**Visit note: tracked robot with a manipulator arm**

The customer is an integrator. They add their own cameras and sensors and sell the finished machines to universities and explosive-disposal teams. They want a base robot from us: two rubber tracks, an arm and a gripper. They'll take 150 a year and aim to pay about US$8,000 each, without sensors.

**Size and travel**
- At most 900 mm long and 600 mm wide over the tracks, and 1,000 mm high with the arm parked.
- At most 40 kg, so that two people can load it. One lifting handle must take 330 N upward.
- At least 0.75 m/s on the level. It climbs 20° ramps with the arm parked.
- It crosses 60 mm door sills, with 75 mm under the belly when standing.

**Arm**
- It holds 0.5 kg at full reach, at least 1,250 mm from shoulder to fingertips. Full-reach lifts are short spells.
- It stands on level floor without outriggers, picks from the floor ahead and turns 150° to each side.
- It grips odd-shaped objects 25 to 60 mm across without crushing them.

**Power and safety**
- Two hours of mixed work per charge. The battery must change without disturbing the arm, and the arm must come off for transport.
- Their chargers have a two-pin GX12 plug, for a 12 mm panel hole. Their network lead is M12, D-coded.
- Emergency stop to category 0 of IEC 60204-1, with no software in the chain. The arm must keep holding its load and the computer must stay on.

**Surroundings**
- Workshops, corridors and dry yards with dust and grit. No hosing down or wading.

**Our side**
We're a small sheet-metal and machining shop. There's no money for large tools, only for a couple of small ones, and two fitters will build every robot.

The designer's answer:

**What the ramp asks of the tracks**

I size the drive at the 40 kg limit. A 20° ramp takes 392 N × sin 20° = 134 N, and I add 39 N for rolling. That is 87 N a track. The sprocket has 12 teeth at 25 mm pitch, so its pitch radius is 300 / 2π = 47.7 mm and each shaft needs 4.1 N m. A 62 mm brushless gear motor at 17:1 gives 9 N m rated. At 175 rpm the robot does 0.3 m × 175 / 60 = 0.875 m/s.

The gear motors sit inside the hull at the front. Each drives a 15 mm stainless shaft in two 6202 bearings. The acetal sprocket is hollow, so the bearing carrier reaches into it. The track's middle then overhangs the outer bearing by only 22.5 mm: 380 N × 22.5 mm on a 15 mm shaft is 26 MPa.

Five fixed wheels a side would be cheapest, but one stone would then lift the whole track and shake the hand. I give each wheel its own swing arm with an extension spring, 24 mm of bump (20 at the rear wheel) and 4 mm of droop. Each arm is two laser-cut 6061 plates on a bronze bush. A polyurethane sleeve in a curved slot stops it both ways. Two 3 mm side plates, 20 mm apart, hold the row. Five turned standoffs carry them from the hull, where channel ribs spread the load.

As the wheels rise the track goes slack, so the rear idler slides on a spring. It pushes with 350 N, about 190 N in the track, which matches the rated pull of 9 / 0.0477 = 189 N. It follows 12 mm outward. With its screw backed off it draws in 16 mm, and the endless track goes on over the wheels.

**Half a kilo at arm's length**

I choose links of 600 and 565 mm and a 259 mm hand, so the reach is 1,424 mm. With my estimated masses the stretched arm asks this of the shoulder: 9.81 × (1.3×0.30 + 2.2×0.76 + 0.4×1.20 + 0.7×1.30 + 0.5×1.39) = 41 N m. The same sum about the elbow gives about 15 N m.

The elbow could be driven by a belt from the shoulder. Its motor, reducer and brake weigh 0.72 kg, so the belt would save at most 0.72 × 9.81 × 0.6 = 4.2 N m. But on a 56 mm pulley it would pull 15 / 0.028 = 540 N, and it needs a tensioner and a second design of joint. The price decides: one drive module serves yaw, shoulder and elbow, with the same motor, reducer, brake and board, 450 times a year.

The module is a 66 mm drum with a frameless motor, a size 17 strain wave reducer, a brake and a driver board. At 100:1 it would give 0.54 × 100 × 0.75 = 40.5 N m, which leaves nothing for speeding up. At 120:1 it gives 48. The brake holds 0.45 × 120 = 54 N m, above the load. The gears' friction adds to that, so whether a knock on the braked arm slips the brake before it reaches the reducer's 70 N m peak is to be tested.

Turning the arm takes little: about 4.4 kg m², brought to 45°/s in half a second, is 7 N m. But the yaw joint also feels the 41 N m as tilt. The reducer's own bearing is good for 64, which leaves little for bumps, so a thin crossed roller ring of 490 N m static capacity goes round the turntable.

The links are 50 × 1.5 mm 6061 tube. At the reducer's 70 N m peak, the weakest section, through the screw holes, sees 70,000 / 2,150 = 33 MPa. Carbon tube would save roughly 0.13 kg in the upper arm, or 0.4 N m at the shoulder, which doesn't pay for it. Four identical turned fittings join the tubes to the drums, with screws and no glue.

At the wrist the hand and load ask about 2.2 N m. A bought 50 mm actuator gives 3 N m, and its brake holds 4. A 2 N m servo rolls the hand.

**Fingers that give**

Two hard jaws would need force sensing for odd shapes. Three ribbed TPU fingers curl round the work instead, and they need just one small mould, plus one for the rubber pads. A stepper's screw pushes a slider with 150 N, so each finger gets 50 N on a lever of about 16.5 mm. At the tip, 113 mm out, that is 7 N. With friction of 0.5, three fingers hold 11 N against the load's 5. The slider and finger holders are sintered PA12, which needs no tool.

**Hull, power and the stop**

A moulded hull needs a large tool, so mine is 2 mm 5052 sheet, laser-cut, bent and welded between 3 mm sides. Its nose is cut back at the belly, so a sill meets the tracks first. The 3 kg battery lies at the rear. There it balances 3 × 0.234 = 0.70 kg m, nearly the payload's 0.5 × 1.49 = 0.75, and it slides out through a hatch in the rear wall.

The stop button has two contacts. One drops the contactor that feeds every motor. The other cuts a line that feeds the three joint brakes and the enables of the joint, wrist pitch and track drivers, so all six brakes close without software. The computer is fed from before the contactor. On a ramp the motors return current that a full battery refuses, so two 50 W resistors on the hull sides burn it.

The arm's leads run as loose cores through the hollow joints, free to twist over each 120 mm tube. That is enough for 170° each way, so I need no slip ring at the yaw. A pin in a groove stops it at 172°.

**Two fitters, one order**

The hull is welded and coated. Then come motors, side frames and tracks, and after them the electronics and the deck. The joint modules are built on the bench with their caps off. The arm goes on from the pedestal outward, and each joint is capped once its leads are plugged in. For transport, one M12 plug behind a small lid and four M6 screws free the arm.

**Against the note**

- Length over the tracks: met, 811 mm with the idlers fully out, and 822 with the nose handle. Width: met, 540 mm.
- Parked height: met, 390 + 600 × sin 127° + 33 = 902 mm. The hand then reaches about 150 mm ahead of the tracks.
- Mass: about 34 kg by my sum of the pieces, under 40; to be weighed.
- Handle, 330 N: to be tested. Shared evenly, it is 55 N of shear on each of the six hatch screws, but the handle stands out from the hatch and bends it too. The second person lifts at the nose, where bare sheet is no safe hold, so the nose has the same handle. It sits on the slope above the front wall, because on the wall the wrist would strike it as the shoulder brings the arm down. A channel rail welded in behind it joins the hull's sides. Of the 330 N, 261 pull square to the slope and bend the rail with 130 × 102 = 13,300 N mm. Rail and slope together have a section modulus of 151 mm³, so the rail sees 88 MPa. The other 202 N run along the slope, 33 mm out, and put about 23 MPa into the bare sheet beside the rail. Beside a weld the rail yields at about 110 and the sheet at about 65, so the nose handle is to be tested too.
- Speed: met, 0.875 m/s. Ramp: met on torque; grip to be tested. With the arm parked I estimate the centre of gravity 45 mm ahead of the tracks' middle and 250 mm up. A 20° slope shifts it by 250 × tan 20° = 91 mm, which stays between the end wheels at −206 and 241, so it doesn't tip.
- Belly: met, 87 mm standing. Sill: a 60 mm edge meets the track's 38° ramp; climbing to be tested.
- Reach: met, 1,424 mm. Payload: missed until the joint board is reworked, as told below. Motor and reducer give 48 N m against 41, but for short spells only, since 41 is above the reducer's 31 N m at 2,000 rpm.
- Standing without outriggers: met. Stretched ahead and loaded, the centre of gravity lies about 174 mm ahead of the tracks' middle, and the front wheel is at 241. The rearmost wheels lift, and I estimate it tips at about 18°, so the arm is folded on ramps. The controller's software, which isn't in the model yet, must enforce that: it runs the tracks only with the arm folded, because over a ramp's top edge the robot pitches down at once, and it unfolds the arm only below 5° of tilt. By my estimate the stretched arm tips the robot soonest when it is raised some 20°, at about 16°, and the springs' give takes about 2° of that.
- Floor picking: met. With the upper arm at 45° and the rest straight down, the tips reach the floor. Turning: met, 170°.
- Grip: met on size, about 75 mm open at the pads' roots and under 15 shut at the tips; force to be tested.
- Two hours: 480 Wh allows 240 W on average; to be tested.
- Battery: met, the 130 × 72 mm pack leaves through a 220 × 78 mm opening in the rear wall, clear of the arm. Arm removal: met, by the one plug and four screws above. Charger: met, a two-pin GX12 socket in a 12.3 mm panel hole. Network: met, a D-coded M12 socket in the rear wall.
- Stop: category 0 is met as wired, and brakes hold the arm's joints. The hand's roll and the grip have no brake and rely on their gears and screw, which is to be tested. The main board has three two-way plugs of 2.5 mm pitch, for the contactor's coil, the start button and the meter. If they were alike, the coil's lead in the wrong one would bypass the first contact. The second would still cut the tracks and the four braked joints, but the hand's roll and grip would stay live. So the three are keyed differently and each lead fits only its own; the final stop test checks it.
- Dust: foam, rubber and shaft seals; to be tested. The hull isn't watertight.
- Price: not costed; bought parts and shop hours must be added up against the US$8,000 before release. The shared joint module, sheet hull, stock tube and two small moulds serve it.

The worst open point is the joint board. I estimate its motor bridge at 219 °C under load against the 125 allowed, so it must be reworked before release. It needs transistors with lower losses and a path for their heat into the aluminium drum, both to be worked out and then measured at 41 N m. The model still has the old joint board. The suspension has no dampers. Whether the robot rocks too much at 0.875 m/s stays open; if it does, the swing arms need dampers.

design.py (build123d, millimetres) builds the pieces and their assembly, and ends with product, the parts list, where each made piece names the folder of its shop programs. Its other words: bodies: what moves as one, the first standing still; joins: how the copies of a body hold; joints: a tree, each at 0 in the pose drawn; stops: copies that meet at the end of a range; loops: pins that close a linkage; couples: gears, screws, belts and cables; rolls: how it runs on the floor; springs: their two ends; cables: drawn only; order: each copy with the way it comes from, and how far; show: about six seconds of the product at work; along: threaded on before the wire is fixed; yearly: how many are made in a year; spec: the ratings, loads, sizes and flows of such a product; drives: what moves each axis; tools: tool points with their payload. Part 1 of 5:

FILE: design.py
"""Tracked robot with a five-axis arm and a three-finger soft gripper. +x is forward, -y the right side."""

import math

from build123d import *


# ---------------------------------------------------------------- standard sizes
PITCH = {2: 0.4, 2.5: 0.45, 3: 0.5, 4: 0.7, 5: 0.8, 6: 1.0}  # metric coarse threads
CLEAR = {2.5: 2.9, 3: 3.4, 4: 4.5, 5: 5.5, 6: 6.6}  # clearance holes
CAP_HEAD = {2.5: 4.5, 3: 5.5, 4: 7, 5: 8.5, 6: 10}  # ISO 4762
HEX_KEY = {2.5: 2, 3: 2.5, 4: 3, 5: 4, 6: 5}
NUT = {3: (5.5, 2.4, 4), 4: (7, 3.2, 5), 5: (8, 4.7, 6.2), 6: (10, 5.2, 7)}  # across flats, height, height with nylon insert
CLINCH = {3: (4.2, 6.3, 1.5), 4: (5.4, 7.9, 2), 6: (8.7, 11, 4)}  # hole, body, height
STANDOFF_HOLE = {3: 4.2, 4: 7.1}
B6000, B6202, B6801, B6802 = (10, 26, 8), (15, 35, 11), (12, 21, 5), (15, 24, 5)  # bore, outside, width
KEY_W, KEY_L, KEY_DEPTH, KEY_RISE, KEYSEAT_W = 5, 18, 3, 2.3, 4.97  # DIN 6885, tight in the shaft
PRESS, PIN_PRESS, SEAT_PRESS, PLASTIC_PRESS = 0.05, 0.03, 0.012, 0.08  # interference of shafts and pins, and of bearings in metal and in acetal
SLIDING = 0.02  # play of a bearing ring that must slide
WASHER_T = 1.6  # ISO 7089 M6
CIRCLIP_GROOVE, CIRCLIP_GROOVE_W, CIRCLIP_T = 27.2, 1.3, 1.2  # DIN 472 for a bore of 26
SNAP_RING, WAVE_CLIP_GROOVE, WAVE_CLIP_T = (21.3, 24.8, 1.2), 12.4, 1  # snap ring SB 24; DIN 471 for a shaft of 13
DOWEL_PRESS, DOWEL_PLAY = 0.02, 0.02  # ISO 2338 pins are pressed into one piece and slip into the other
BOARD_T = 1.6

# ---------------------------------------------------------------- hull
HULL_X, HULL_L, HULL_W = 33, 730, 320  # middle, length, width
HULL_BOTTOM, HULL_TOP, HULL_SEAM = 87, 237, 194  # seam between belly and top
SLOPE_RUN, SLOPE_DROP = 40, 31
CHIN = [(53, 0), (22, 27), (0, 78)]  # back from the nose and up from the belly: it stays behind the tracks' ramp
SKIN_T, SIDE_T = 2, 3
HULL_REAR, HULL_FRONT = HULL_X - HULL_L / 2, HULL_X + HULL_L / 2
HULL_INSIDE = HULL_W - 2 * SIDE_T
FLOOR = HULL_BOTTOM + SKIN_T
EARTH_AT = (77, 214)
AERIAL_X, AERIAL_HOLE, AERIAL_STEM = 334, 12, 10
NOSE_PLUG_X, NOSE_PLUG_HOLE = 350, 3
HANDLE_Z, HANDLE_SPAN, HANDLE_OUT, HANDLE_W, HANDLE_T = 168, 110, 38, 26, 16
CHANNEL_W, CHANNEL_H, CHANNEL_T, RIB_L = 20, 10, 2, 80  # stock channel for the ribs behind the track frames and the rails under the battery and behind the nose handle
RAIL_L, RAIL_TOP = HULL_INSIDE - 2 * CHANNEL_H, FLOOR + CHANNEL_H
NETWORK_AT, SOCKET_HOLE, SOCKET_H, SOCKET_THREAD, SOCKET_DEPTH = (143, 180), 12, 8, 6, 16  # M12 sockets, IEC 61076-2; this one in the rear wall

DECK_L, DECK_W, DECK_TOP, DECK_T, DECK_SKIRT = 514, 290, 261, 2, 22
DECK_SCREW_X, DECK_SCREW_Y = 241, 110
DECK_PLUG_X, DECK_PLUG_Y = 228, 52
SKIRT_SCREW_Z, SKIRT_SCREW_PITCH, SKIRT_SCREW_Y = 246, 30, 125
DECK_PASSAGE, COLLAR_D, COLLAR_T = 90, 110, 1.5  # under the pedestal
ARM_SOCKET_AT, ARM_PLUG_RISE, ARM_PLUG_L = (-40, 72), 16, 28  # from the yaw axis, under the pedestal
GASKET_T, GASKET_GAP = 1.5, 1  # foam, squeezed by a third
SKIRT_GAP, SKIRT_HOLE, SKIRT_SLEEVE = 1.5, 7, (4.3, 6, 4)  # the deck drops freely over the coaming; sleeves pin its skirt
COAMING_LIP = 22
COAMING_L, COAMING_W = DECK_L - 2 * (DECK_T + SKIRT_GAP), DECK_W - 2 * (DECK_T + SKIRT_GAP)
COAMING_TOP = DECK_TOP - DECK_T - GASKET_GAP
HATCH_L, HATCH_W = COAMING_L - 16, COAMING_W - 16
BRACE_T, BRACE_LIP, BRACE_BOTTOM, BRACE_HOLE, TIE_HOLE_PITCH = 3, 30, 200, 22, 30

PANEL_X, PANEL_L, PANEL_W, PANEL_H, PANEL_T = -258, 62, 280, 9.5, 1.5
PANEL_SCREW_X, PANEL_SCREW_Y = 20, 130
PANEL_WINDOW, PANEL_RIM_T, PANEL_GASKET_T = (46, 236), 6, 3
STOP_AT, STOP_HOLE = (0, 98), 22
START_AT, START_HOLE = (14, 64), 12
CHARGE_AT, CHARGE_HOLE = (-12, 64), 12
METER_AT, METER_HOLE = (0, 12), (36, 68)
BREAKER_AT, BREAKER_HOLE = (0, -76), (30, 44)

# Battery and electronics
BATTERY_X, BATTERY = -234, (180, 130, 72)  # it slides out through the rear wall
BATTERY_SOCKET_AT, BATTERY_SOCKET, BATTERY_PLUG = (-78, 46), (10, 22, 8), (14, 26, 24)  # in its left side, from the middle of its base
REAR_OPENING, REAR_OPENING_Z, REAR_HATCH, REAR_HATCH_Z, HATCH_T = (220, 78), 136, (256, 100), 141, 3
HATCH_SCREWS_AT, HATCH_PAD, HATCH_PAD_T = [(119, 104), (119, 165), (70, 184)], (100, 30), 12
COVER_T, COVER_L, COVER_FOOT_Y, COVER_SCREW_Y, COVER_LIP, BATTERY_PAD, PAD_INSET = 1.5, 178, 111, 104, 30, (100, 16), 16
COVER_TOP_WINDOW, COVER_SIDE_WINDOW, COVER_SIDE_WINDOW_AT = (140, 76), (120, 32), (10, -46)
COVER_H = BATTERY[2] + GASKET_GAP + COVER_T
TRAY_X, TRAY_L, TRAY_W, TRAY_T, TRAY_Z = 122, 196, 230, 2, HULL_BOTTOM + 10
TRAY_SCREW_X, TRAY_SCREW_Y, TRAY_LEDGE = 90, 107, 14
# on the tray: middle, body (x, y, z); each has an ear at both ends
DRIVER_AT, DRIVER = (44, 0), (76, 130, 32)
COMPUTER_AT, COMPUTER = (-32, 56), (62, 84, 30)
RECEIVER_AT, RECEIVER = (44, 95), (47, 14, 15)
# on the battery cover's feet, with the fuses next to the hatch
FUSE_AT, FUSE = (-41, 84), (50, 24, 20)
FUSE_BLOCK_AT, FUSE_BLOCK = (-41, -84), (50, 26, 24)
CONTACTOR_AT, CONTACTOR = (29, -88), (32, 32, 38)
RESISTOR_AT, RESISTOR = (25, 140), (50, 16, 16)  # inside each hull side, which is its heat sink
EAR, EAR_T = 5, 2
MAIN_BOARD_AT, MAIN_BOARD, MAIN_BOARD_HOLES, MAIN_BOARD_LIFT = (-38, -58), (76, 96), (66, 86), 8
MAIN_PLUGS = dict(stop=(-31, -31), start=(-31, -19), meter=(-31, -8), coil=(-31, 3), supply=(-29, 23), resistor=(0, 40), receiver=(31, -29), can=(31, -14.75), computer=(31, 2.5), arm=(29, 23))

# ---------------------------------------------------------------- running gear
TRACK_Y, TRACK_W = 220, 100
TRACK_LINKS, BELT_T, RIB_H, TOOTH_H, LUG_H = 69, 5, 4, 8, 11  # 25 mm pitch; the loop is drawn half a percent long, which the tensioner takes up
TOOTH_FROM, LUG_FROM, LUG_W = 36, 11.5, 7
WHEEL_D, IDLER_D, DISC_T, DISC_FROM, DISC_SHOULDER = 72, 96, 14, 20, 2.5
WHEEL_Z = RIB_H + BELT_T + WHEEL_D / 2
REAR_WHEEL_X, SECOND_WHEEL_X, WHEEL_PITCH = -206, -104, 115
WHEEL_XS = [REAR_WHEEL_X] + [SECOND_WHEEL_X + k * WHEEL_PITCH for k in range(4)]
IDLER_AT, SPROCKET_AT = (-343, 137), (345, 137)

PLATE_T, PLATE_GAP = 3, 20
PLATE_FACE = PLATE_GAP / 2 + PLATE_T
PLATE_TOP, PLATE_REAR_TOP = 136, 166
ARM_T, ARM_GAP = 3, 12.6
POST_D, BUSH_D, BUSH_COLLAR, AXLE_SEAT, TIE_D, SPRING_PIN_D = 10, 14, 16.5, 14, 6, 7.8
STOP_RADIUS, STOP_PLAY, BUFFER = 22, 0.6, (POST_D, 14, 19)  # a polyurethane sleeve on each stop post cushions both ends of the swing
# A swing arm, from its pivot: axle, spring pin, spring anchor, tie pin, angle of the stop post, swing down and up; then its spring.
# As drawn the springs carry the robot, 169 N a side: 25 N on the rear wheel, 32 on each middle one and 48 on the front one, each with 4 mm of droop left.
# The end springs also hold their wheels down against the track's 190 N.
MAIN_ARM = dict(axle=(43, -71), pin=(52, 27), anchor=(91, -32), tie=(8, -36), stop=-49, droop=6, swing=24, wire=2, outer=16, coils=21.5, stretch=8.5)
FRONT_ARM = dict(MAIN_ARM, wire=2.6, outer=19, coils=14.5, stretch=10)
REAR_ARM = dict(axle=(56, -62), pin=(42, 8), anchor=(109, -47), tie=(20, -27), stop=-10, droop=4, swing=18, wire=3.4, outer=19, coils=16, stretch=11.2)
ARMS = [REAR_ARM] + [MAIN_ARM] * 3 + [FRONT_ARM]
PIVOTS = [(x - arm["axle"][0], WHEEL_Z - arm["axle"][1]) for x, arm in zip(WHEEL_XS, ARMS)]
TOP_POST_AT = (-243, 158)
FRAME_STANDOFF_D, FRAME_STANDOFF_L = 18, TRACK_Y - PLATE_FACE - HULL_W / 2
# The idler's block slides on two pairs of bushes, and a spring pushes it out with 350 N, which is 190 N in the track: the drive's rated pull.
AXLE_BUSH, TAIL_BUSH, TAIL_PIN, TAIL_AT = (14, 16, 22), (6, 8, 12), (6, 26), (55, -12)  # bore, outside, flange
BUSH_L, BUSH_FLANGE_T, SLOT_PLAY = 4, 1, 0.3
BLOCK_W, BLOCK_NOSE, BLOCK_TOP, BLOCK_RAIL = PLATE_GAP - 2 * BUSH_FLANGE_T - 0.2, 12, 16, (-18, -6.5)
IDLER_OUT, IDLER_GIVE, IDLER_IN = 12, 1, 16  # it takes up 22 of slack; the guide's stem stops it inward; with the screw backed off, the track's lugs pass over its rim
IDLER_SPRING, THRUST_RISE = dict(wire=3, outer=18, coils=14.5, free=81, fitted=60), 6
GUIDE_STEM, GUIDE_FLANGE_T, GUIDE_THREAD = 11.4, 4, 12
NUT_PLATE_X, NUT_PLATE_T, NUT_PLATE_H, TENON_H = -226, 6, 12, 8
TENSION_SCREW_L, LONG_NUT_L = 90, 18

# Track drive; lengths run outward from the hull's side
SPROCKET_TEETH, SPROCKET_D, SPROCKET_W = 12, 90.5, 96
SPROCKET_RECESS, SPROCKET_RECESS_DEPTH, SPROCKET_WEB = 60, 16, 10
SPROCKET_GROOVE, SPROCKET_CAVITY, SPROCKET_PCD = 66, 58, 39  # groove and cavity
TOOTH_GAP_DEPTH = SPROCKET_W / 2 - TOOTH_FROM + 1
SPROCKET_FROM = TRACK_Y - HULL_W / 2 - SPROCKET_W / 2
WEB_FROM = SPROCKET_FROM + SPROCKET_W - SPROCKET_RECESS_DEPTH - SPROCKET_WEB
HUB_D, HUB_BORE, HUB_FROM, HUB_TO, HUB_FLANGE, HUB_FLANGE_T = 26, 14, 56, 90, 50, 8
CARRIER_PILOT, CARRIER_D, CARRIER_FLANGE, CARRIER_FLANGE_T, CARRIER_L, CARRIER_PCD = 42, 43, 66, 6, 52, 54
DRIVE_BEARINGS, DRIVE_SEAL, DRIVE_SHAFT_FROM, DRIVE_KEYS = (-SIDE_T, 32), (20, 30, 7), -28, (-16, 72)
GEARMOTOR_D, GEARMOTOR_L = 62, 142

# ---------------------------------------------------------------- arm
YAW_X, SHOULDER_Z = 101, 390
UPPER_L, UPPER_ANGLE = 600, 127  # from forward level
FORE_L, FORE_ANGLE = 565, -11
HAND_ANGLE, HAND_ROLL = -6, 15
PEDESTAL_L, PEDESTAL_W, PEDESTAL_TOP, PEDESTAL_T, PEDESTAL_FOOT = 258, 204, 325, 3, 26
PEDESTAL_SCREW_X, PEDESTAL_SCREW_Y = PEDESTAL_L / 2 + 15, 70
DOUBLER_D, DOUBLER_T, DOUBLER_PCD = 152, 3, 138
TURNTABLE_D, TURNTABLE_TOP, YAW_OPENING, YAW_FLANGE, YAW_FLANGE_T, YAW_PCD = 86, 326, 88, 116, 10, 106
YAW_FLOOR, YAW_DRAIN, YAW_DRAIN_PCD, YAW_SHOULDER, YAW_CUP_D = 8, 3, 84, 91, 100
YAW_BEARING = (80, 96, 8)  # a thin, sealed crossed roller ring round the turntable takes the arm's tilt off the reducer
PEDESTAL_VENT_X, PEDESTAL_VENT = -78, 3
HAND_HOLE, HAND_HOLE_Z, LID, LID_SCREW_X = (80, 36), -35, (112, 46), 48  # in the pedestal's left wall, before the arm's plug
YAW_SWING, YAW_PIN, YAW_PIN_R, YAW_PIN_RISE, YAW_PIN_PLAY = 172, (6, 12), 37.5, 4.5, 0.2  # hard stops, 2 degrees beyond the controller's limits
FOOT_D, FOOT_T, FOOT_SCREW_X, FOOT_SCREW_Y, FOOT_PILOT = 90, 5, 36, 7, 52  # its flange roofs the gap round the turntable

# One joint module serves yaw, shoulder and elbow. Lengths run from the housing's front face to its cap
DRUM_D, DRUM_L, CAP_T, CAP_BORE, CAP_SPIGOT = 66, 125, 2, 62, 6
SADDLE_AT, SADDLE_SCREW_A, SADDLE_SCREW_T, SPOT_FACE, SADDLE_THREAD = 48, 9, 13, 28.8, 12
OUTPUT_FACE, OUTPUT_PILOT, OUTPUT_PCD, OUTPUT_RING = -9, 20, 30, 40
SADDLE_DOWEL, OUTPUT_DOWEL, OUTPUT_DOWEL_AT, ZERO_MARK, ZERO_MARK_AT = (4, 16), (3, 10), (17, 0), (1.5, 0.4), 4
REDUCER_D, SPLINE_D, SPLINE_FROM, REDUCER_SEAT, REDUCER_PCD, REDUCER_SCREW_AT = 62, 60, 27.5, 34, 54, -1  # size 17 strain wave unit
REDUCER_RATIO, REDUCER_SCREWS, OUTPUT_SCREWS = 120, 12, 8
FLEX_D, WAVE_FROM = 43, 26
SHAFT_SEAL, SEAL_AT = (15, 21, 3), 35
FRONT_BEARING_AT, REAR_BEARING_AT, PRELOAD_GAP = 38.5, 70, 0.6
STATOR_D, STATOR_BORE, STATOR_AT, STATOR_L, WINDING_D, WINDING_L, ROTOR_SEAT = 50, 30, 51, 14, 45, 4, 17  # the stack, and a winding head at each end
SHAFT_END, SHAFT_FLAT, SHAFT_SHOULDER, SHAFT_BORE, SHAFT_FROM, SHAFT_TO = 13, 5.9, 14.4, 10, 23.5, 98
END_PLATE_AT, END_PLATE_T, END_PLATE_PCD, HOUSING_THREAD = 66, 6, 56, 7
BRAKE_AT, BRAKE_D, BRAKE_L, BRAKE_PCD, BRAKE_LEAD_R = 78, 48, 14, 42, 23
JOINT_BOARD_AT, JOINT_BOARD_D, JOINT_BOARD_PCD, JOINT_BOARD_HOLE = 100, 60, 53.2, 11
RING_D, RING_T, RING_HUB_L, RING_GAP, SENSOR_R = 30, 1.7, 4, 1.3, 11.24  # nonius rings of 32 pole pairs, one on each side of the board, 0.4 from their chips
MOTOR_RING_HUB, OUTPUT_RING_HUB = 20, 17
CABLE_TUBE_D, CABLE_TUBE_BORE, CABLE_TUBE_FROM, CABLE_TUBE_TO, TUBE_BUSH_L = 9, 7.1, -11, 110, 6
CABLE_TUBE_STOCK, CABLE_TUBE_JOURNAL, CABLE_TUBE_SHOULDERS = 9.5, CABLE_TUBE_D - 0.03, (1, 90)
CABLE_WAY, GROMMET_BORE, CABLE_SLOT, CABLE_SLOT_AT, CABLE_SLOT_L = 8, 5.6, 8, 61, 17
LEAD_R, PLATE_NOTCH_R, BOARD_NOTCH_R = 27, 24, 28.5  # the leads rise between brake and wall
PLUG_R, BRAKE_PLUG_R, PLUG_H, MOTOR_ANGLE, BRAKE_ANGLE, BUS_OUT_ANGLE = 17.7, 19, 15, 135, 225, 270  # all sockets face the cap; the bus comes in at 0 degrees
CABLE_HOLE, WRIST_LEAD, LEAD_HOLE, SET_SCREW, SET_SCREW_BACK, KEY_HOLE, KEY_HOLE_ANGLE = 10, 3, 6, 2, 3, 3, 45
CORD, SQUEEZED, DUST_GLAND, JOINT_GAP = 1.5, 1.25, 44, 0.5  # O-rings, squeezed by a sixth
LINK_HUB_L, LINK_HUB_WEB, LINK_HUB_BORE, HUB_SADDLE_AT = 51, 6, 49, -27
UPPER_Y = HUB_SADDLE_AT - SADDLE_AT
YAW_FACE = TURNTABLE_TOP - 21.5  # height of the yaw housing's front face

TUBE_D, TUBE_WALL, TUBE_FROM, TUBE_CABLE_AT, TUBE_CABLE_ANGLE = 50, 1.5, 40, 46, 245  # from the joint's axis
WRIST_SOCKET_D, WRIST_SOCKET_OUT, WRIST_PLUG_L, SOCKET_SLOT = 8, 8, 22, 10  # M8, IEC 61076-2-104, on the far side
TUBE_SCREW_ROWS = ((50, 0), (68, 45))  # four screws a row draw the tube's wall down on its fitting
TUBE_SEAT, TUBE_SEAT_L = 47.4, 37  # each end is bored true for its fitting
FITTING_FLOOR, FITTING_EAR, FITTING_BORE, FITTING_TO = 39, 22.5, 39.5, 76

# Wrist
WRIST_W, CHEEK_T, CHEEK_GAP, CHEEK_L = 64, 7, 66, 50
PITCH_DRIVE_D, PITCH_DRIVE_FROM, PITCH_DRIVE_TO, PITCH_DRIVE_PCD, PITCH_OUTPUT, PITCH_OUTPUT_PCD = 50, -29, 25, 38, 30, 20
WRIST_CAP_D, WRIST_CAP_DEPTH, PRY_NOTCH = 58, 4, 4
CAP_LEAD_L, CAP_LEAD_ANGLE, CAP_LEAD_ROUND = 1.1, 20, 0.2  # lead-in for the cap's O-ring, ISO 3601-2
CAP_MOUTH = WRIST_CAP_D + 2 * CAP_LEAD_L * math.tan(math.radians(CAP_LEAD_ANGLE))
LEAD_CHANNEL, LEAD_SLOT = 9, 3.5  # the two actuators slide in with their leads on
NECK_FROM, NECK_TO, NECK_D, NECK_FLOOR, NECK_SCREW_X, NECK_SCREW_Y, NECK_LEAD_X = 35, 64, 46, 5, 42, 15, 56
SERVO_D, SERVO_PCD, SERVO_OUTPUT, SERVO_OUTPUT_PCD = 40, 28, 22, 14

# Gripper; x runs from the wrist's axis along the hand, r outward from the hand's axis
FINGER_ANGLES = (0, 120, 240)
BASE_X, BASE_T, BASE_R, ROD_R, ROD_D = 68, 4, 30, 38, 6
SLIDER_BUSH, SLIDER_BOSS = (ROD_D + 0.04, 8, 20), 12
SLIDER_X, SLIDER_T, SLIDER_FORK, LINK_R, LINK_L, LINK_T = 78, 10, 12, 61, 58, 3
LINK_X = SLIDER_X + SLIDER_T / 2
PALM_X, PALM_T, PALM_R, LUG_L, LUG_WIDTH, LUG_RADII, LUG_COUNTERBORE = 135, 5, 26, 16, 10, (32, 50), 4
STEPPER_W, STEPPER_L, STEPPER_HOLES, LEAD_D, LEAD, LEAD_NUT_PCD = 42, 34, 31, 8, 2, 16  # NEMA 17, Tr8x2
FINGER_PIVOT, FINGER_SCREWS = (146, 44.5), ((165, 58), (163, 40))
HOLDER_W, FINGER_W, FINGER_ROOT, FINGER_END, FINGER_TIP = 30, 22, 159, 241, 259
FINGER_INNER, FINGER_OUTER, FINGER_SKIN, FINGER_RIB, FINGER_RIB_PITCH, PAD_T = (33.5, 46), (67, 55.5), 2, 3.5, 11.5, 4
GRIP_RANGE = (-3.5, 6)  # slider, from open to shut


# ---------------------------------------------------------------- sketches and features
UP = (Align.CENTER, Align.CENTER, Align.MIN)
DOWN = (Align.CENTER, Align.CENTER, Align.MAX)


def polar(radius, angle, centre=(0, 0)):
    return centre[0] + radius * math.cos(math.radians(angle)), centre[1] + radius * math.sin(math.radians(angle))


def moved(point, by):
    return point[0] + by[0], point[1] + by[1]


def circle_of(diameter, count, start=0):
    return [polar(diameter / 2, start + 360 * k / count) for k in range(count)]


def corners_of(x, y):
    return [(-x, -y), (x, -y), (x, y), (-x, y)]


def wrap(circles):
    """The face inside a band laid anticlockwise round circles (x, y, r); a negative r lies outside the band."""
    headings = []
    for a, b in zip(circles, circles[1:] + circles[:1]):
        headings.append(math.degrees(math.atan2(b[1] - a[1], b[0] - a[0]) + math.asin((a[2] - b[2]) / math.dist(a[:2], b[:2]))))
    edges = []
    for k, (x, y, r) in enumerate(circles):
        come, go, after = headings[k - 1], headings[k], circles[(k + 1) % len(circles)]
        sweep = (go - come) % 360 if r > 0 else -((come - go) % 360)
        if r:
            edges.append(Edge.make_three_point_arc(*(polar(r, come + sweep * f - 90, (x, y)) for f in (0, 0.5, 1))))
        edges.append(Edge.make_line(polar(r, go - 90, (x, y)), polar(after[2], go - 90, after)))
    return Face(Wire(edges))


def anticlockwise(corners):
    area = sum(a[0] * b[1] - b[0] * a[1] for a, b in zip(corners, corners[1:] + corners[:1]))
    return corners if area > 0 else corners[::-1]


def outline(corners):
    """A face from its corners (x, y) or (x, y, radius)."""
    corners, circles = anticlockwise(list(corners)), []
    for before, (x, y, *radius), after in zip(corners[-1:] + corners, corners, corners[1:] + corners[:1]):
        come, go = math.atan2(y - before[1], x - before[0]), math.atan2(after[1] - y, after[0] - x)
        turn = (go - come + math.pi) % math.tau - math.pi
        r = math.copysign(radius[0], turn) if radius else 0
        circles.append((*polar(r / math.cos(turn / 2), math.degrees(come + turn / 2) + 90, (x, y)), r))
    return wrap(circles)


def half_section(corners):
    """The face to revolve about z, from its corners (diameter, z) or (diameter, z, chamfer)."""
    points, spots = [], [Vector(c[0] / 2, 0, c[1]) for c in corners]
    for k, (corner, spot) in enumerate(zip(corners, spots)):
        neighbours = (spots[k - 1], spots[(k + 1) % len(spots)])
        points += [spot + (n - spot).normalized() * corner[2] for n in neighbours] if len(corner) > 2 else [spot]
    return Face(Wire.make_polygon(points))


def strip(points, t):
    """The section of bent sheet that lies to the left of the line through points; inside radius t, or 4 on 3 mm sheet."""
    inside = 4 if t == 3 else t
    headings = [math.degrees(math.atan2(b[1] - a[1], b[0] - a[0])) for a, b in zip(points, points[1:])]
    near, far = [points[0]], [polar(t, headings[0] + 90, points[0])]
    for point, come, go in zip(points[1:], headings, headings[1:]):
        turn = (go - come + 180) % 360 - 180
        near.append((*point, inside + t * (turn > 0)))
        far.append((*polar(t / math.cos(math.radians(turn / 2)), come + turn / 2 + 90, point), inside + t * (turn < 0)))
    return outline(near + [points[-1], polar(t, headings[-1] + 90, points[-1])] + far[::-1])


def holes(points, diameter, plane=Plane.XY, depth=None):
    """Plain holes at points of a plane, down from it or right through."""
    with Locations(*[plane * Pos(*p) for p in points]):
        Cylinder(diameter / 2, depth or 2000, align=DOWN if depth else Align.CENTER, mode=Mode.SUBTRACT)


def tapped(points, d, depth, plane=Plane.XY):
    """Blind threads down from a plane, over a core hole that is drilled two pitches deeper."""
    holes(points, d, plane, depth)
    holes(points, d - PITCH[d], plane, depth + 2 * PITCH[d])


def countersunk(points, d, plane):
    """Seats for ISO 10642 heads, down from a plane."""
    holes(points, CLEAR[d], plane, 2 * d)
    with Locations(*[plane * Pos(*p) for p in points]):
        Cone(CLEAR[d] / 2, 1.12 * d, 1.12 * d - CLEAR[d] / 2, align=DOWN, mode=Mode.SUBTRACT)


def under(z):
    """The plane at height z that looks down; its y runs the other way."""
    return Plane((0, 0, z), (1, 0, 0), (0, 0, -1))


def radial(radius, angle, z=0):
    """The plane that touches a cylinder about z; its x runs round it, its y along it."""
    return Plane((*polar(radius, angle), z), (*polar(1, angle + 90), 0), (*polar(1, angle), 0))


def folded_box(length, width, t, end_drop, side_drop, foot=0):
    """A tray with its top at z = 0 and four walls folded down; the end walls may turn outward into feet."""
    bend = t + (4 if t == 3 else t)
    x, y = length / 2, width / 2
    ends = [(x + foot, t - end_drop), (x, t - end_drop)] if foot else [(x, -end_drop)]
    ends = ends + [(x, 0), (-x, 0)] + [(-a, b) for a, b in ends[::-1]]
    extrude(Plane.XZ * strip(ends, t), y - bend - 0.5, both=True)
    extrude(Plane.YZ * strip([(y, -side_drop), (y, 0), (-y, 0), (-y, -side_drop)], t), x - bend - 0.5, both=True)
    with Locations((0, y - t / 2, -bend - 0.5), (0, t / 2 - y, -bend - 0.5)):
        Box(length - 0.6, t, side_drop - bend - 0.5, align=DOWN)
    with Locations((x - t / 2, 0, -bend - 0.5), (t / 2 - x, 0, -bend - 0.5)):
        Box(t, width - 2 * t - 0.6, end_drop - bend - 0.5 - (bend + 0.5) * bool(foot), align=DOWN)


# ---------------------------------------------------------------- hull
HULL_OUTLINE = [(HULL_FRONT, HULL_TOP - SLOPE_DROP), (HULL_FRONT - SLOPE_RUN, HULL_TOP), (HULL_REAR + SLOPE_RUN, HULL_TOP),
                (HULL_REAR, HULL_TOP - SLOPE_DROP), (HULL_REAR, HULL_BOTTOM)] + [(HULL_FRONT - x, HULL_BOTTOM + z) for x, z in CHIN]
CARRIER_HOLES = circle_of(CARRIER_PCD, 4, 45)
RAIL_XS = [x for x, z in PIVOTS[:2]]  # each joins the ribs behind a pair of pivots
RAIL_HOLES = [(0, -COVER_SCREW_Y), (0, COVER_SCREW_Y)]
COVER_SCREWS = [moved(p, (x, 0)) for x in RAIL_XS for p in RAIL_HOLES]
RIB_HOLES = [(0, PIVOTS[1][1] - FLOOR), (0, RIB_L + FLOOR - PIVOTS[0][1])]  # the rear rib stands on its other end
HATCH_SCREWS = [(way * y, z) for way in (-1, 1) for y, z in HATCH_SCREWS_AT]
LID_SCREWS = [(-LID_SCREW_X, 0), (LID_SCREW_X, 0)]
HANDLE_HOLES = [(-HANDLE_SPAN / 2, 0), (HANDLE_SPAN / 2, 0)]
NOSE_SLOPE = Plane((HULL_FRONT - SLOPE_RUN / 2, 0, HULL_TOP - SLOPE_DROP / 2), (0, 1, 0), (SLOPE_DROP, 0, SLOPE_RUN))  # looks outward; a handle here stays inside the wrist's path
TRAY_SCREWS = [moved(p, (TRAY_X, 0)) for p in corners_of(TRAY_SCREW_X, TRAY_SCREW_Y)]
PANEL_SCREWS = corners_of(PANEL_SCREW_X, PANEL_SCREW_Y)
DECK_SCREWS, DECK_PLUGS = corners_of(DECK_SCREW_X, DECK_SCREW_Y), corners_of(DECK_PLUG_X, DECK_PLUG_Y)
PEDESTAL_SCREWS = corners_of(PEDESTAL_SCREW_X, PEDESTAL_SCREW_Y)
SKIRT_XS, SKIRT_YS = (-SKIRT_SCREW_PITCH / 2, SKIRT_SCREW_PITCH / 2), (-SKIRT_SCREW_Y, SKIRT_SCREW_Y)
BOXES = [(DRIVER_AT, DRIVER), (COMPUTER_AT, COMPUTER), (RECEIVER_AT, RECEIVER)]
COVER_BOXES = [(FUSE_AT, FUSE), (FUSE_BLOCK_AT, FUSE_BLOCK), (CONTACTOR_AT, CONTACTOR)]
MAIN_BOARD_SCREWS = corners_of(MAIN_BOARD_HOLES[0] / 2, MAIN_BOARD_HOLES[1] / 2)


def ears_of(size):
    return [(0, -size[1] / 2 - EAR), (0, size[1] / 2 + EAR)] if size[1] > size[0] else [(-size[0] / 2 - EAR, 0), (size[0] / 2 + EAR, 0)]


BOX_SCREWS, COVER_NUTS = ([moved(p, at) for at, size in boxes for p in ears_of(size)] for boxes in (BOXES, COVER_BOXES))
TRAY_NUTS = BOX_SCREWS + [moved(p, MAIN_BOARD_AT) for p in MAIN_BOARD_SCREWS]


def make_hull_side():
    with BuildPart() as side:
        extrude(outline([(*p, 2 * SKIN_T) for p in HULL_OUTLINE]), SIDE_T)
        holes(PIVOTS, CLEAR[6])
        holes([SPROCKET_AT], CARRIER_PILOT + 0.3)
        holes([moved(p, SPROCKET_AT) for p in CARRIER_HOLES], CLEAR[5])
        holes([EARTH_AT], CLEAR[4])
        holes([moved(p, RESISTOR_AT) for p in ears_of(RESISTOR)], 3)
    return side.part


def make_hull_belly():
    rear = Plane.YZ.offset(HULL_REAR + SKIN_T)
    with BuildPart() as belly:
        extrude(Plane.XZ * strip([(HULL_REAR, HULL_SEAM), *HULL_OUTLINE[4:], (HULL_FRONT, HULL_SEAM)], SKIN_T), HULL_INSIDE / 2, both=True)
        with BuildSketch(rear):
            with Locations((0, REAR_OPENING_Z)):
                RectangleRounded(*REAR_OPENING, 6)
        extrude(amount=-SKIN_T, mode=Mode.SUBTRACT)
        holes(HATCH_SCREWS, CLINCH[4][0], rear, SKIN_T)
        holes([NETWORK_AT], SOCKET_HOLE + 0.3, rear, SKIN_T)
        holes(TRAY_SCREWS, STANDOFF_HOLE[4])
    return belly.part


def channel(length):
    """Along z from 0, its back on y = 0."""
    with BuildSketch() as section:
        Rectangle(CHANNEL_W, CHANNEL_H, align=(Align.CENTER, Align.MIN))
        with Locations((0, CHANNEL_T)):
            Rectangle(CHANNEL_W - 2 * CHANNEL_T, CHANNEL_H, align=(Align.CENTER, Align.MIN), mode=Mode.SUBTRACT)
    extrude(section.sketch, length)


def make_side_rib():  # spreads a frame standoff's moment over the hull's side and into the belly
    with BuildPart() as rib:
        channel(RIB_L)
        holes(RIB_HOLES, CLEAR[6], Plane.XZ)
    return rib.part


def make_belly_rail():  # stiffens the belly, and holds the battery 10 clear of it
    with BuildPart() as rail:
        channel(RAIL_L)
        holes([moved(p, (0, RAIL_L / 2)) for p in RAIL_HOLES], CLINCH[4][0], Plane.XZ)
    return rail.part


def make_nose_rail():  # stiffens the nose behind its handle
    with BuildPart() as rail:
        channel(HULL_INSIDE)
        holes([(0, HULL_INSIDE / 2 + x) for x, y in HANDLE_HOLES], CLEAR[6], Plane.XZ)
    return rail.part


def make_battery_hatch():  # carries the rear handle; behind it lie the battery, its plug and the fuses
    with BuildPart() as hatch:
        with BuildSketch():
            with Locations((0, REAR_HATCH_Z)):
                RectangleRounded(*REAR_HATCH, 9)
        extrude(amount=HATCH_T)
        holes([moved(p, (0, HANDLE_Z)) for p in HANDLE_HOLES], CLEAR[6])
        holes(HATCH_SCREWS, CLEAR[4])
    return hatch.part


def make_hatch_gasket():
    with BuildPart() as gasket:
        with BuildSketch():
            with Locations((0, REAR_HATCH_Z)):
                RectangleRounded(*REAR_HATCH, 9)
            with Locations((0, REAR_OPENING_Z)):
                RectangleRounded(*REAR_OPENING, 6, mode=Mode.SUBTRACT)
        extrude(amount=GASKET_T)
        holes(HATCH_SCREWS, 10.4)
    return gasket.part


def make_hatch_pad():  # presses the battery against the cover's lip
    with BuildPart() as pad:
        with BuildSketch():
            RectangleRounded(*HATCH_PAD, 4)
        extrude(amount=HATCH_PAD_T)
    return pad.part


def make_hull_top():
    with BuildPart() as top:
        extrude(Plane.XZ * strip([(HULL_FRONT, HULL_SEAM), *HULL_OUTLINE[:4], (HULL_REAR, HULL_SEAM)], SKIN_T), HULL_INSIDE / 2, both=True)
        with BuildSketch(Plane.XY.offset(HULL_TOP)):
            with Locations((HULL_X, 0)):
                RectangleRounded(HATCH_L, HATCH_W, 6)
            with Locations((PANEL_X, 0)):
                RectangleRounded(*PANEL_WINDOW, 4)
        extrude(amount=-SKIN_T, mode=Mode.SUBTRACT)
        holes([moved(p, (PANEL_X, 0)) for p in PANEL_SCREWS], STANDOFF_HOLE[3])
        holes([(AERIAL_X, 0)], AERIAL_HOLE + 0.3)
        holes([(NOSE_PLUG_X, 0)], NOSE_PLUG_HOLE)
        holes(HANDLE_HOLES, CLEAR[6], NOSE_SLOPE, 2 * SKIN_T)
    return top.part


def coaming_section():
    return strip([(0, HULL_TOP), (0, COAMING_TOP), (-COAMING_LIP, COAMING_TOP)], SKIN_T)


def make_side_coaming():
    with BuildPart() as coaming:
        extrude(Plane.YZ * coaming_section(), COAMING_L / 2 - COAMING_LIP - 0.3, both=True)
        with Locations((0, -SKIN_T / 2, HULL_TOP)):
            Box(COAMING_L, SKIN_T, COAMING_TOP - HULL_TOP - 2 * SKIN_T - 0.5, align=UP)
        holes([(x, SKIRT_SCREW_Z) for x in SKIRT_XS], CLINCH[4][0], Plane.XZ)
    return coaming.part


def make_end_coaming():
    with BuildPart() as coaming:
        extrude(Plane.XZ * coaming_section(), COAMING_W / 2 - SKIN_T, both=True)
        holes([(DECK_SCREW_X - COAMING_L / 2, y) for y in (-DECK_SCREW_Y, DECK_SCREW_Y)], CLINCH[4][0])
        holes([(y, SKIRT_SCREW_Z) for y in SKIRT_YS], CLINCH[4][0], Plane.YZ)
    return coaming.part


def make_cross_brace():  # carries the pedestal, and the harness by cable ties in its lower row of holes
    top, shoulder = DECK_TOP - DECK_T, HULL_TOP - SKIN_T
    with BuildPart() as brace:
        extrude(Plane.XZ * strip([(BRACE_LIP / 2 + 2, BRACE_BOTTOM), (BRACE_LIP / 2 + 2, top), (2 - BRACE_LIP / 2, top)], BRACE_T),
                COAMING_W / 2 - COAMING_LIP - 1, both=True)
        with Locations((BRACE_LIP / 2 + 2 - BRACE_T / 2, 0, BRACE_BOTTOM)):
            Box(BRACE_T, HULL_INSIDE, shoulder - BRACE_BOTTOM, align=UP)
        holes([(0, -PEDESTAL_SCREW_Y), (0, PEDESTAL_SCREW_Y)], CLINCH[6][0])
        for z, size in ((BRACE_BOTTOM + 8, 5), ((BRACE_BOTTOM + top) / 2, BRACE_HOLE)):
            holes([(k * TIE_HOLE_PITCH, z) for k in range(-3, 4)], size, Plane.YZ)
    return brace.part


def make_deck_gasket():
    with BuildPart() as gasket:
        with BuildSketch():
            RectangleRounded(COAMING_L - 8, COAMING_W - 8, 4)
            RectangleRounded(COAMING_L - 2 * COAMING_LIP, COAMING_W - 2 * COAMING_LIP, 1, mode=Mode.SUBTRACT)
        extrude(amount=GASKET_T)
        holes(DECK_SCREWS, 10.4)
    return gasket.part


def make_deck_collar():  # hugs the yaw housing where it passes the deck; the arm's lead goes down through its notch
    with BuildPart() as collar:
        Cylinder(COLLAR_D / 2, COLLAR_T, align=UP)
        holes([(0, 0)], DRUM_D - 0.6)
        extrude(wrap([(x, 0, CABLE_WAY / 2) for x in (ARM_SOCKET_AT[0], 0)]), COLLAR_T, mode=Mode.SUBTRACT)
    return collar.part


def panel_border(thickness):
    with BuildSketch() as border:
        RectangleRounded(PANEL_L - 2 * PANEL_T - 3, PANEL_W - 2 * PANEL_T - 3, 4)
        RectangleRounded(*PANEL_WINDOW, 4, mode=Mode.SUBTRACT)
    extrude(border.sketch, thickness)
    holes(PANEL_SCREWS, 6)


def make_panel_rim():  # raises the gasket to the switch panel
    with BuildPart() as rim:
        panel_border(PANEL_RIM_T)
    return rim.part


def make_panel_gasket():
    with BuildPart() as gasket:
        panel_border(PANEL_GASKET_T)
    return gasket.part


def make_deck():
    with BuildPart() as deck:
        folded_box(DECK_L, DECK_W, DECK_T, DECK_SKIRT, DECK_SKIRT)
        holes(DECK_SCREWS, CLEAR[4])
        holes(DECK_PLUGS, CLEAR[6])
        holes([moved(p, (YAW_X - HULL_X, 0)) for p in PEDESTAL_SCREWS], CLEAR[6])
        holes([(YAW_X - HULL_X, 0)], DECK_PASSAGE)
        holes([moved(ARM_SOCKET_AT, (YAW_X - HULL_X, 0))], SOCKET_HOLE + 0.3)
        holes([(x, SKIRT_SCREW_Z - DECK_TOP) for x in SKIRT_XS], SKIRT_HOLE, Plane.XZ)
        holes([(y, SKIRT_SCREW_Z - DECK_TOP) for y in SKIRT_YS], SKIRT_HOLE, Plane.YZ.offset(DECK_L / 2), DECK_T)
    return deck.part


def make_switch_panel():
    with BuildPart() as panel:
        folded_box(PANEL_L, PANEL_W, PANEL_T, PANEL_H, PANEL_H)
        holes(PANEL_SCREWS, CLEAR[3])
        for at, size in ((STOP_AT, STOP_HOLE), (START_AT, START_HOLE), (CHARGE_AT, CHARGE_HOLE)):
            holes([at], size + 0.3)
        for at, size in ((METER_AT, METER_HOLE), (BREAKER_AT, BREAKER_HOLE)):
            with Locations(at):
                Box(*size, 2 * PANEL_T, mode=Mode.SUBTRACT)
    return panel.part


def make_battery_cover():  # a tunnel with a lip at its front end; its feet carry the fuses and the contactor
    x, y = (size / 2 + GASKET_GAP + COVER_T for size in BATTERY[:2])
    side, bend = [(COVER_FOOT_Y, COVER_T - COVER_H), (y, COVER_T - COVER_H), (y, 0)], 2 * COVER_T + 0.5
    toe, notch = RAIL_XS[1] - BATTERY_X + CHANNEL_W / 2, moved(BATTERY_SOCKET_AT, (-BATTERY_PLUG[0] / 2, -COVER_H))
    with BuildPart() as cover:
        extrude(Plane.YZ * strip(side + [(-a, b) for a, b in side[::-1]], COVER_T), COVER_L / 2, both=True)
        extrude(Plane.XZ * strip([(x, -COVER_LIP), (x, 0), (0, 0)], COVER_T), y - bend, both=True)
        with Locations(*[(toe, way * (COVER_FOOT_Y - CHANNEL_W / 2), -COVER_H) for way in (-1, 1)]):
            Box(CHANNEL_W, CHANNEL_W, COVER_T, align=(Align.MAX, Align.CENTER, Align.MIN))
        holes([moved(p, (-BATTERY_X, 0)) for p in COVER_SCREWS], CLEAR[4])
        holes(COVER_NUTS, CLINCH[3][0])
        with BuildSketch():
            RectangleRounded(*COVER_TOP_WINDOW, 8)
        extrude(amount=-COVER_T, mode=Mode.SUBTRACT)
        with BuildSketch(Plane.XZ):
            with Locations(COVER_SIDE_WINDOW_AT):
                RectangleRounded(*COVER_SIDE_WINDOW, 8)
        extrude(amount=y, both=True, mode=Mode.SUBTRACT)
        with BuildSketch(Plane.XZ):
            with Locations(notch):
                RectangleRounded(2 * BATTERY_PLUG[0] + 4, BATTERY_PLUG[1] + 4, 2)
        extrude(amount=-y, mode=Mode.SUBTRACT)
    return cover.part


def make_battery_pad():
    with BuildPart() as pad:
        with BuildSketch():
            RectangleRounded(*BATTERY_PAD, 2)
        extrude(amount=GASKET_T)
    return pad.part


def make_electronics_tray():
    with BuildPart() as tray:
        with BuildSketch():
            RectangleRounded(TRAY_L, TRAY_W, 6)
            for at, size in ((DRIVER_AT, DRIVER), (COMPUTER_AT, COMPUTER), (MAIN_BOARD_AT, MAIN_BOARD_HOLES)):
                with Locations(at):
                    RectangleRounded(size[0] - TRAY_LEDGE, size[1] - TRAY_LEDGE, 6, mode=Mode.SUBTRACT)
        extrude(amount=TRAY_T)
        holes(corners_of(TRAY_SCREW_X, TRAY_SCREW_Y), CLEAR[4])
        holes(TRAY_NUTS, CLINCH[3][0])
    return tray.part


def make_main_board():
    with BuildPart() as board:
        with BuildSketch():
            RectangleRounded(*MAIN_BOARD, 3)
        extrude(amount=BOARD_T)
        holes(MAIN_BOARD_SCREWS, 3.2)
    return board.part


# ---------------------------------------------------------------- running gear
STOP_POSTS = [polar(STOP_RADIUS, arm["stop"], pivot) for arm, pivot in zip(ARMS, PIVOTS)]
ANCHOR_POSTS = [moved(arm["anchor"], pivot) for arm, pivot in zip(ARMS, PIVOTS)]
POSTS = STOP_POSTS + [TOP_POST_AT]
THRUST_Z, SPRING_SEAT_X = IDLER_AT[1] + THRUST_RISE, IDLER_AT[0] + BLOCK_NOSE + IDLER_SPRING["fitted"]
WHEEL_BEARING_AT = DISC_FROM + DISC_SHOULDER
AXLE_END = WHEEL_BEARING_AT + B6000[2]
LOCK_NUT_X = NUT_PLATE_X + NUT_PLATE_T / 2 + WASHER_T
SPROCKET_HOLES = circle_of(SPROCKET_PCD, 4)

def make_side_plate():
    x, z = IDLER_AT
    edge = [(x - 26, z + 17, 14), (x - 26, z - 17, 14), (-295, 112, 30), (-274, 94, 12), (-246, 90, 20), (-215, 84, 40), (-182, 82, 20), (-162, 48, 9), (-143, 56, 9)]
    edge += [(-135, 82, 20), (-104, 91, 50), (-72, 82, 12), (-58, 72, 10)]
    for wheel in WHEEL_XS[2:]:
        edge += [(wheel - 48, 83, 20), (wheel - 6, 101, 50), (wheel + 27, 93, 25), (wheel + 46, 71, 9)]
    edge[-1:] = [(WHEEL_XS[-1] + 44, 72, 6), (WHEEL_XS[-1] + 60, 78, 7)]
    edge += [(268, PLATE_TOP, 55), (-211, PLATE_TOP, 4), (-220, PLATE_REAR_TOP, 6), (-300, PLATE_REAR_TOP, 20)]
    with BuildPart() as plate:
        extrude(outline(edge), PLATE_T)
        holes(PIVOTS + POSTS, CLEAR[6])
        holes(ANCHOR_POSTS, CLEAR[5])
        with BuildSketch():
            for at, bush in ((IDLER_AT, AXLE_BUSH), (moved(IDLER_AT, TAIL_AT), TAIL_BUSH)):
                with Locations(moved(at, ((IDLER_IN - IDLER_OUT) / 2, 0))):
                    SlotCenterToCenter(IDLER_IN + IDLER_OUT - SLOT_PLAY, bush[1] + SLOT_PLAY)
            with Locations((NUT_PLATE_X, THRUST_Z)):
                Rectangle(NUT_PLATE_T + 0.5, TENON_H + 0.5)
            with Locations(*[(x + MAIN_ARM["pin"][0] + 2, PLATE_TOP + 8) for x, z in PIVOTS[1:]]):  # the spring pins' screws dip into these as the wheels droop
                Circle(12)
            with Locations(*[(-275 + 11 * k, 146) for k in range(3)]):
                SlotCenterToCenter(14, 4, rotation=-60)
            with Locations((WHEEL_XS[-1] - 2, 125), (WHEEL_XS[-1] + 2, 114)):
                SlotCenterToCenter(20, 4, rotation=-8)
        extrude(amount=PLATE_T, mode=Mode.SUBTRACT)
        extrude(Pos(WHEEL_XS[1], 0) * outline([(-13, 102, 2), (18, 108, 30), (44, 95, 3), (57, 106, 4), (50, 120, 4), (10, 120, 20), (-11, 115, 3)]), PLATE_T, mode=Mode.SUBTRACT)
        for wheel in WHEEL_XS[2:4]:
            extrude(Pos(wheel, 0) * outline([(12, 112, 3), (44, 95, 3), (56, 106, 4), (49, 120, 4), (14, 121, 3)]), PLATE_T, mode=Mode.SUBTRACT)
    return plate.part


def arm_holes(arm):
    """Pivot and axle seats, the tie pin's hole, and the slot whose ends meet the stop post's buffer."""
    short = math.degrees(STOP_PLAY / STOP_RADIUS)
    ends = [arm["stop"] + arm["droop"] - short, arm["stop"], arm["stop"] - arm["swing"] + short]
    holes([(0, 0)], BUSH_D)
    holes([arm["axle"]], AXLE_SEAT)
    holes([arm["tie"]], TIE_D)
    return Edge.make_three_point_arc(*(polar(STOP_RADIUS, a) for a in ends)), BUFFER[1] + 2 * STOP_PLAY


def make_swing_arm():
    arm = MAIN_ARM
    with BuildPart() as plate:
        extrude(wrap([(0, 0, 13), (21, -24, 27), (*arm["axle"], 12), (58, -28, -26), (38, 4, -15), (*arm["pin"], 6.5), (34, -8, 45)]), ARM_T)
        path, width = arm_holes(arm)
        with BuildSketch():
            SlotArc(path, width)
        extrude(amount=ARM_T, mode=Mode.SUBTRACT)
        holes([arm["pin"]], CLEAR[5])
    return plate.part


def make_rear_swing_arm():  # short, to pass under the tension screw
    arm = REAR_ARM
    with BuildPart() as plate:
        extrude(wrap([(0, 0, 13), (21, -22, 16), (*arm["axle"], 12), (53, -21, -14), (44, -5, -7), (*arm["pin"], 5.8)]), ARM_T)
        path, width = arm_holes(arm)
        with BuildSketch():
            SlotArc(path, width)
        extrude(amount=ARM_T, mode=Mode.SUBTRACT)
        holes([arm["pin"]], TIE_D)
    return plate.part


def mirrored(half):
    """A turned piece that is the same at both ends, from the corners of its upper half."""
    return half + [(c[0], -c[1], *c[2:]) for c in half[::-1]]


def axle_end(seat=PLATE_GAP / 2):
    journal = B6000[0] - SLIDING
    return [(0, AXLE_END), (journal, AXLE_END, 0.5), (journal, WHEEL_BEARING_AT), (AXLE_SEAT - 0.2, WHEEL_BEARING_AT, 0.3),
            (AXLE_SEAT - 0.2, seat + 1), (AXLE_SEAT + PRESS, seat)]


def make_wheel_axle():
    with BuildPart() as axle:
        revolve(half_section(mirrored(axle_end() + [(AXLE_SEAT + PRESS, ARM_GAP / 2), (18, ARM_GAP / 2, 0.3)])), Axis.Z)
        for plane in (Plane.XY.offset(AXLE_END), under(-AXLE_END)):
            tapped([(0, 0)], 6, 13, plane)
    return axle.part


def make_idler_axle():
    with BuildPart() as axle:
        revolve(half_section(mirrored(axle_end(PLATE_FACE))), Axis.Z)
        for plane in (Plane.XY.offset(AXLE_END), under(-AXLE_END)):
            tapped([(0, 0)], 6, 13, plane)
    return axle.part


def disc_section(diameter):
    """The bearing lies between a shoulder and a circlip."""
    bore, shoulder, groove = B6000[1] - PLASTIC_PRESS, B6000[1] - 4, DISC_SHOULDER + B6000[2]
    return half_section([(shoulder, 0, 0.5), (diameter, 0, 1.5), (diameter, DISC_T, 1.5), (bore, DISC_T, 0.3), (bore, groove + CIRCLIP_GROOVE_W), (CIRCLIP_GROOVE, groove + CIRCLIP_GROOVE_W),
                         (CIRCLIP_GROOVE, groove), (bore, groove), (bore, DISC_SHOULDER), (shoulder, DISC_SHOULDER)])


def make_road_wheel():
    with BuildPart() as wheel:
        revolve(disc_section(WHEEL_D), Axis.Z)
    return wheel.part


def make_idler_wheel():
    with BuildPart() as wheel:
        revolve(disc_section(IDLER_D), Axis.Z)
    return wheel.part


def make_pivot_bush():
    end = PLATE_GAP / 2 - 0.2
    with BuildPart() as bush:
        revolve(half_section(mirrored([(POST_D, end, 0.3), (BUSH_D + PRESS, end, 0.4), (BUSH_D + PRESS, ARM_GAP / 2), (BUSH_COLLAR, ARM_GAP / 2, 0.2)])), Axis.Z)
    return bush.part


def make_pivot_sleeve():
    with BuildPart() as sleeve:
        revolve(half_section(mirrored([(6.2, PLATE_GAP / 2), (POST_D - 0.06, PLATE_GAP / 2, 0.3)])), Axis.Z)
    return sleeve.part


def make_plate_post():
    with BuildPart() as post:
        revolve(half_section(mirrored([(6, PLATE_GAP / 2), (POST_D, PLATE_GAP / 2, 0.3)])), Axis.Z)
    return post.part


def make_anchor_post():  # a spring's loop slips over it
    with BuildPart() as post:
        revolve(half_section(mirrored([(5, PLATE_GAP / 2), (SPRING_PIN_D, PLATE_GAP / 2, 0.2)])), Axis.Z)
    return post.part


def make_spring_pin():
    with BuildPart() as pin:
        revolve(half_section(mirrored([(5, ARM_GAP / 2), (SPRING_PIN_D, ARM_GAP / 2, 0.3)])), Axis.Z)
    return pin.part


def make_tie_pin():
    end = ARM_GAP / 2 + ARM_T
    with BuildPart() as pin:
        revolve(half_section(mirrored([(0, end), (TIE_D + PIN_PRESS, end, 0.3), (TIE_D + PIN_PRESS, ARM_GAP / 2), (SPRING_PIN_D, ARM_GAP / 2)])), Axis.Z)
    return pin.part


def spring_length(arm):
    """Fitted, between the crowns of the loops round its two pins."""
    return round(math.dist(arm["pin"], arm["anchor"]) + SPRING_PIN_D + arm["wire"], 1)


def make_suspension_spring(arm):
    outer, wire = arm["outer"], arm["wire"]
    length, loop, bore = spring_length(arm), outer - wire, outer - 2 * wire
    with BuildPart() as spring:
        with Locations((0, 0, length / 2)):
            Cylinder(outer / 2, length - 2 * loop + wire)
        holes([(0, 0)], bore)
        with BuildSketch(Plane.XZ):
            with Locations((0, loop / 2), (0, length - loop / 2)):
                Circle(outer / 2)
                Circle(bore / 2, mode=Mode.SUBTRACT)
            with Locations((loop / 2, length / 2)):
                Rectangle(wire - 0.4, length - loop)
        extrude(amount=wire / 2, both=True)
        Box(outer, outer, length, align=UP, mode=Mode.INTERSECT)
    return spring.part


def make_frame_standoff():
    with BuildPart() as standoff:
        revolve(half_section([(0, 0), (FRAME_STANDOFF_D, 0, 0.5), (FRAME_STANDOFF_D, FRAME_STANDOFF_L, 0.5), (0, FRAME_STANDOFF_L)]), Axis.Z)
        for plane in (Plane.XY.offset(FRAME_STANDOFF_L), under(0)):
            tapped([(0, 0)], 6, 16, plane)
    return standoff.part


def block_outline():
    (low, high), tail = BLOCK_RAIL, TAIL_AT[0] + TAIL_PIN[0]
    return outline([(-BLOCK_NOSE, low, 10), (tail, low, 5), (tail, high, 5), (BLOCK_NOSE, high, 3.5), (BLOCK_NOSE, BLOCK_TOP, 1), (-BLOCK_NOSE, BLOCK_TOP, 10)])


def make_tension_block():  # its tail runs under the spring
    with BuildPart() as block:
        extrude(block_outline(), BLOCK_W / 2, both=True)
        holes([(0, 0)], AXLE_SEAT)
        holes([TAIL_AT], TAIL_PIN[0] - DOWEL_PRESS)
    return block.part


def make_idler_spring():
    with BuildPart() as spring:
        Cylinder(IDLER_SPRING["outer"] / 2, IDLER_SPRING["fitted"], align=UP)
        holes([(0, 0)], IDLER_SPRING["outer"] - 2 * IDLER_SPRING["wire"])
    return spring.part


def make_spring_guide():  # the tension is right when its stem stands 1 off the block
    flange, tip = IDLER_SPRING["outer"], IDLER_GIVE - IDLER_SPRING["fitted"]
    with BuildPart() as guide:
        revolve(half_section([(0, tip), (GUIDE_STEM, tip, 1), (GUIDE_STEM, 0), (flange, 0, 0.3), (flange, GUIDE_FLANGE_T, 0.5), (0, GUIDE_FLANGE_T)]), Axis.Z)
        tapped([(0, 0)], 6, GUIDE_THREAD + 2, Plane.XY.offset(GUIDE_FLANGE_T))
    return guide.part


def make_nut_plate():  # its tenons stand in the side plates
    with BuildPart() as plate:
        with BuildSketch():
            Rectangle(NUT_PLATE_H, PLATE_GAP - 0.6)
            Rectangle(TENON_H, 2 * PLATE_FACE)
        extrude(amount=NUT_PLATE_T)
        holes([(0, 0)], 6)
    return plate.part


def track_band(offset):
    """The face inside the line that runs this far outside the wheels."""
    return wrap([(*IDLER_AT, IDLER_D / 2 + offset), (WHEEL_XS[0], WHEEL_Z, WHEEL_D / 2 + offset),
                 (WHEEL_XS[-1], WHEEL_Z, WHEEL_D / 2 + offset), (*SPROCKET_AT, SPROCKET_D / 2 + offset)])


def track_links():
    """A plane in the belt's middle at each link: x along the track, z out of the loop."""
    line = track_band(BELT_T / 2).outer_wire()
    spots = [(line.position_at(k / TRACK_LINKS), line.tangent_at(k / TRACK_LINKS)) for k in range(TRACK_LINKS)]
    return [Plane(p, t, t.cross(Vector(0, 0, 1))) for p, t in spots]


def make_track():
    """Bought. Ribs outside; inside, drive teeth along both edges and two rows of guide lugs."""
    def block(base, top, length, top_length, start, height):
        return Solid.make_loft([Wire.make_rect(base, length, Plane.XY.offset(start)), Wire.make_rect(top, top_length, Plane.XY.offset(start + height))], ruled=True)

    root, tooth_l = BELT_T / 2 - 1, TRACK_W / 2 - 0.5 - TOOTH_FROM
    features = [block(10, 6, TRACK_W - 1, TRACK_W - 24, root, RIB_H + 1)]
    for way in (-1, 1):
        features.append(Pos(0, way * (TOOTH_FROM + tooth_l / 2)) * block(9.5, 5, tooth_l, tooth_l, -root, -TOOTH_H - 1))
        features.append(Pos(0, way * (LUG_FROM + LUG_W / 2)) * block(14, 8, LUG_W, LUG_W - 2, -root, -LUG_H - 1))
    with BuildPart() as track:
        extrude(track_band(BELT_T), TRACK_W / 2, both=True)
        extrude(track_band(0), TRACK_W / 2, both=True, mode=Mode.SUBTRACT)
        add([link * feature for link in track_links() for feature in features])
    return track.part


def tooth_gap():
    return wrap([(SPROCKET_D / 2 - 5, 0, 4), (SPROCKET_D / 2 + 3, 0, 6.3)])


def make_sprocket():
    start, end, middle = SPROCKET_FROM, SPROCKET_FROM + SPROCKET_W, SPROCKET_FROM + SPROCKET_W / 2
    with BuildPart() as sprocket:
        revolve(half_section([(SPROCKET_CAVITY, start, 1), (SPROCKET_D, start, 0.5), (SPROCKET_D, middle - DISC_FROM), (SPROCKET_GROOVE, middle - DISC_FROM),
                              (SPROCKET_GROOVE, middle + DISC_FROM), (SPROCKET_D, middle + DISC_FROM), (SPROCKET_D, end, 0.5), (SPROCKET_RECESS, end, 1),
                              (SPROCKET_RECESS, WEB_FROM + SPROCKET_WEB), (HUB_D, WEB_FROM + SPROCKET_WEB), (HUB_D, WEB_FROM, 0.5), (SPROCKET_CAVITY, WEB_FROM)]), Axis.Z)
        for z in (start, end - TOOTH_GAP_DEPTH):
            extrude([Pos(0, 0, z) * Rot(0, 0, 360 * k / SPROCKET_TEETH) * tooth_gap() for k in range(SPROCKET_TEETH)], TOOTH_GAP_DEPTH, mode=Mode.SUBTRACT)
        holes(SPROCKET_HOLES, CLEAR[5])
    return sprocket.part


def make_sprocket_hub():
    flange, pilot = WEB_FROM - HUB_FLANGE_T, HUB_D - 0.1
    with BuildPart() as hub:
        revolve(half_section([(HUB_BORE, HUB_FROM, 0.5), (pilot, HUB_FROM, 0.5), (pilot, flange), (HUB_FLANGE, flange, 0.5), (HUB_FLANGE, WEB_FROM, 0.5),
                              (pilot, WEB_FROM), (pilot, HUB_TO, 0.5), (HUB_BORE, HUB_TO, 0.5)]), Axis.Z)
        Box(HUB_BORE / 2 + KEY_RISE, KEY_W, 2 * HUB_TO, align=(Align.MIN, Align.CENTER, Align.CENTER), mode=Mode.SUBTRACT)
        holes(SPROCKET_HOLES, 5)
    return hub.part
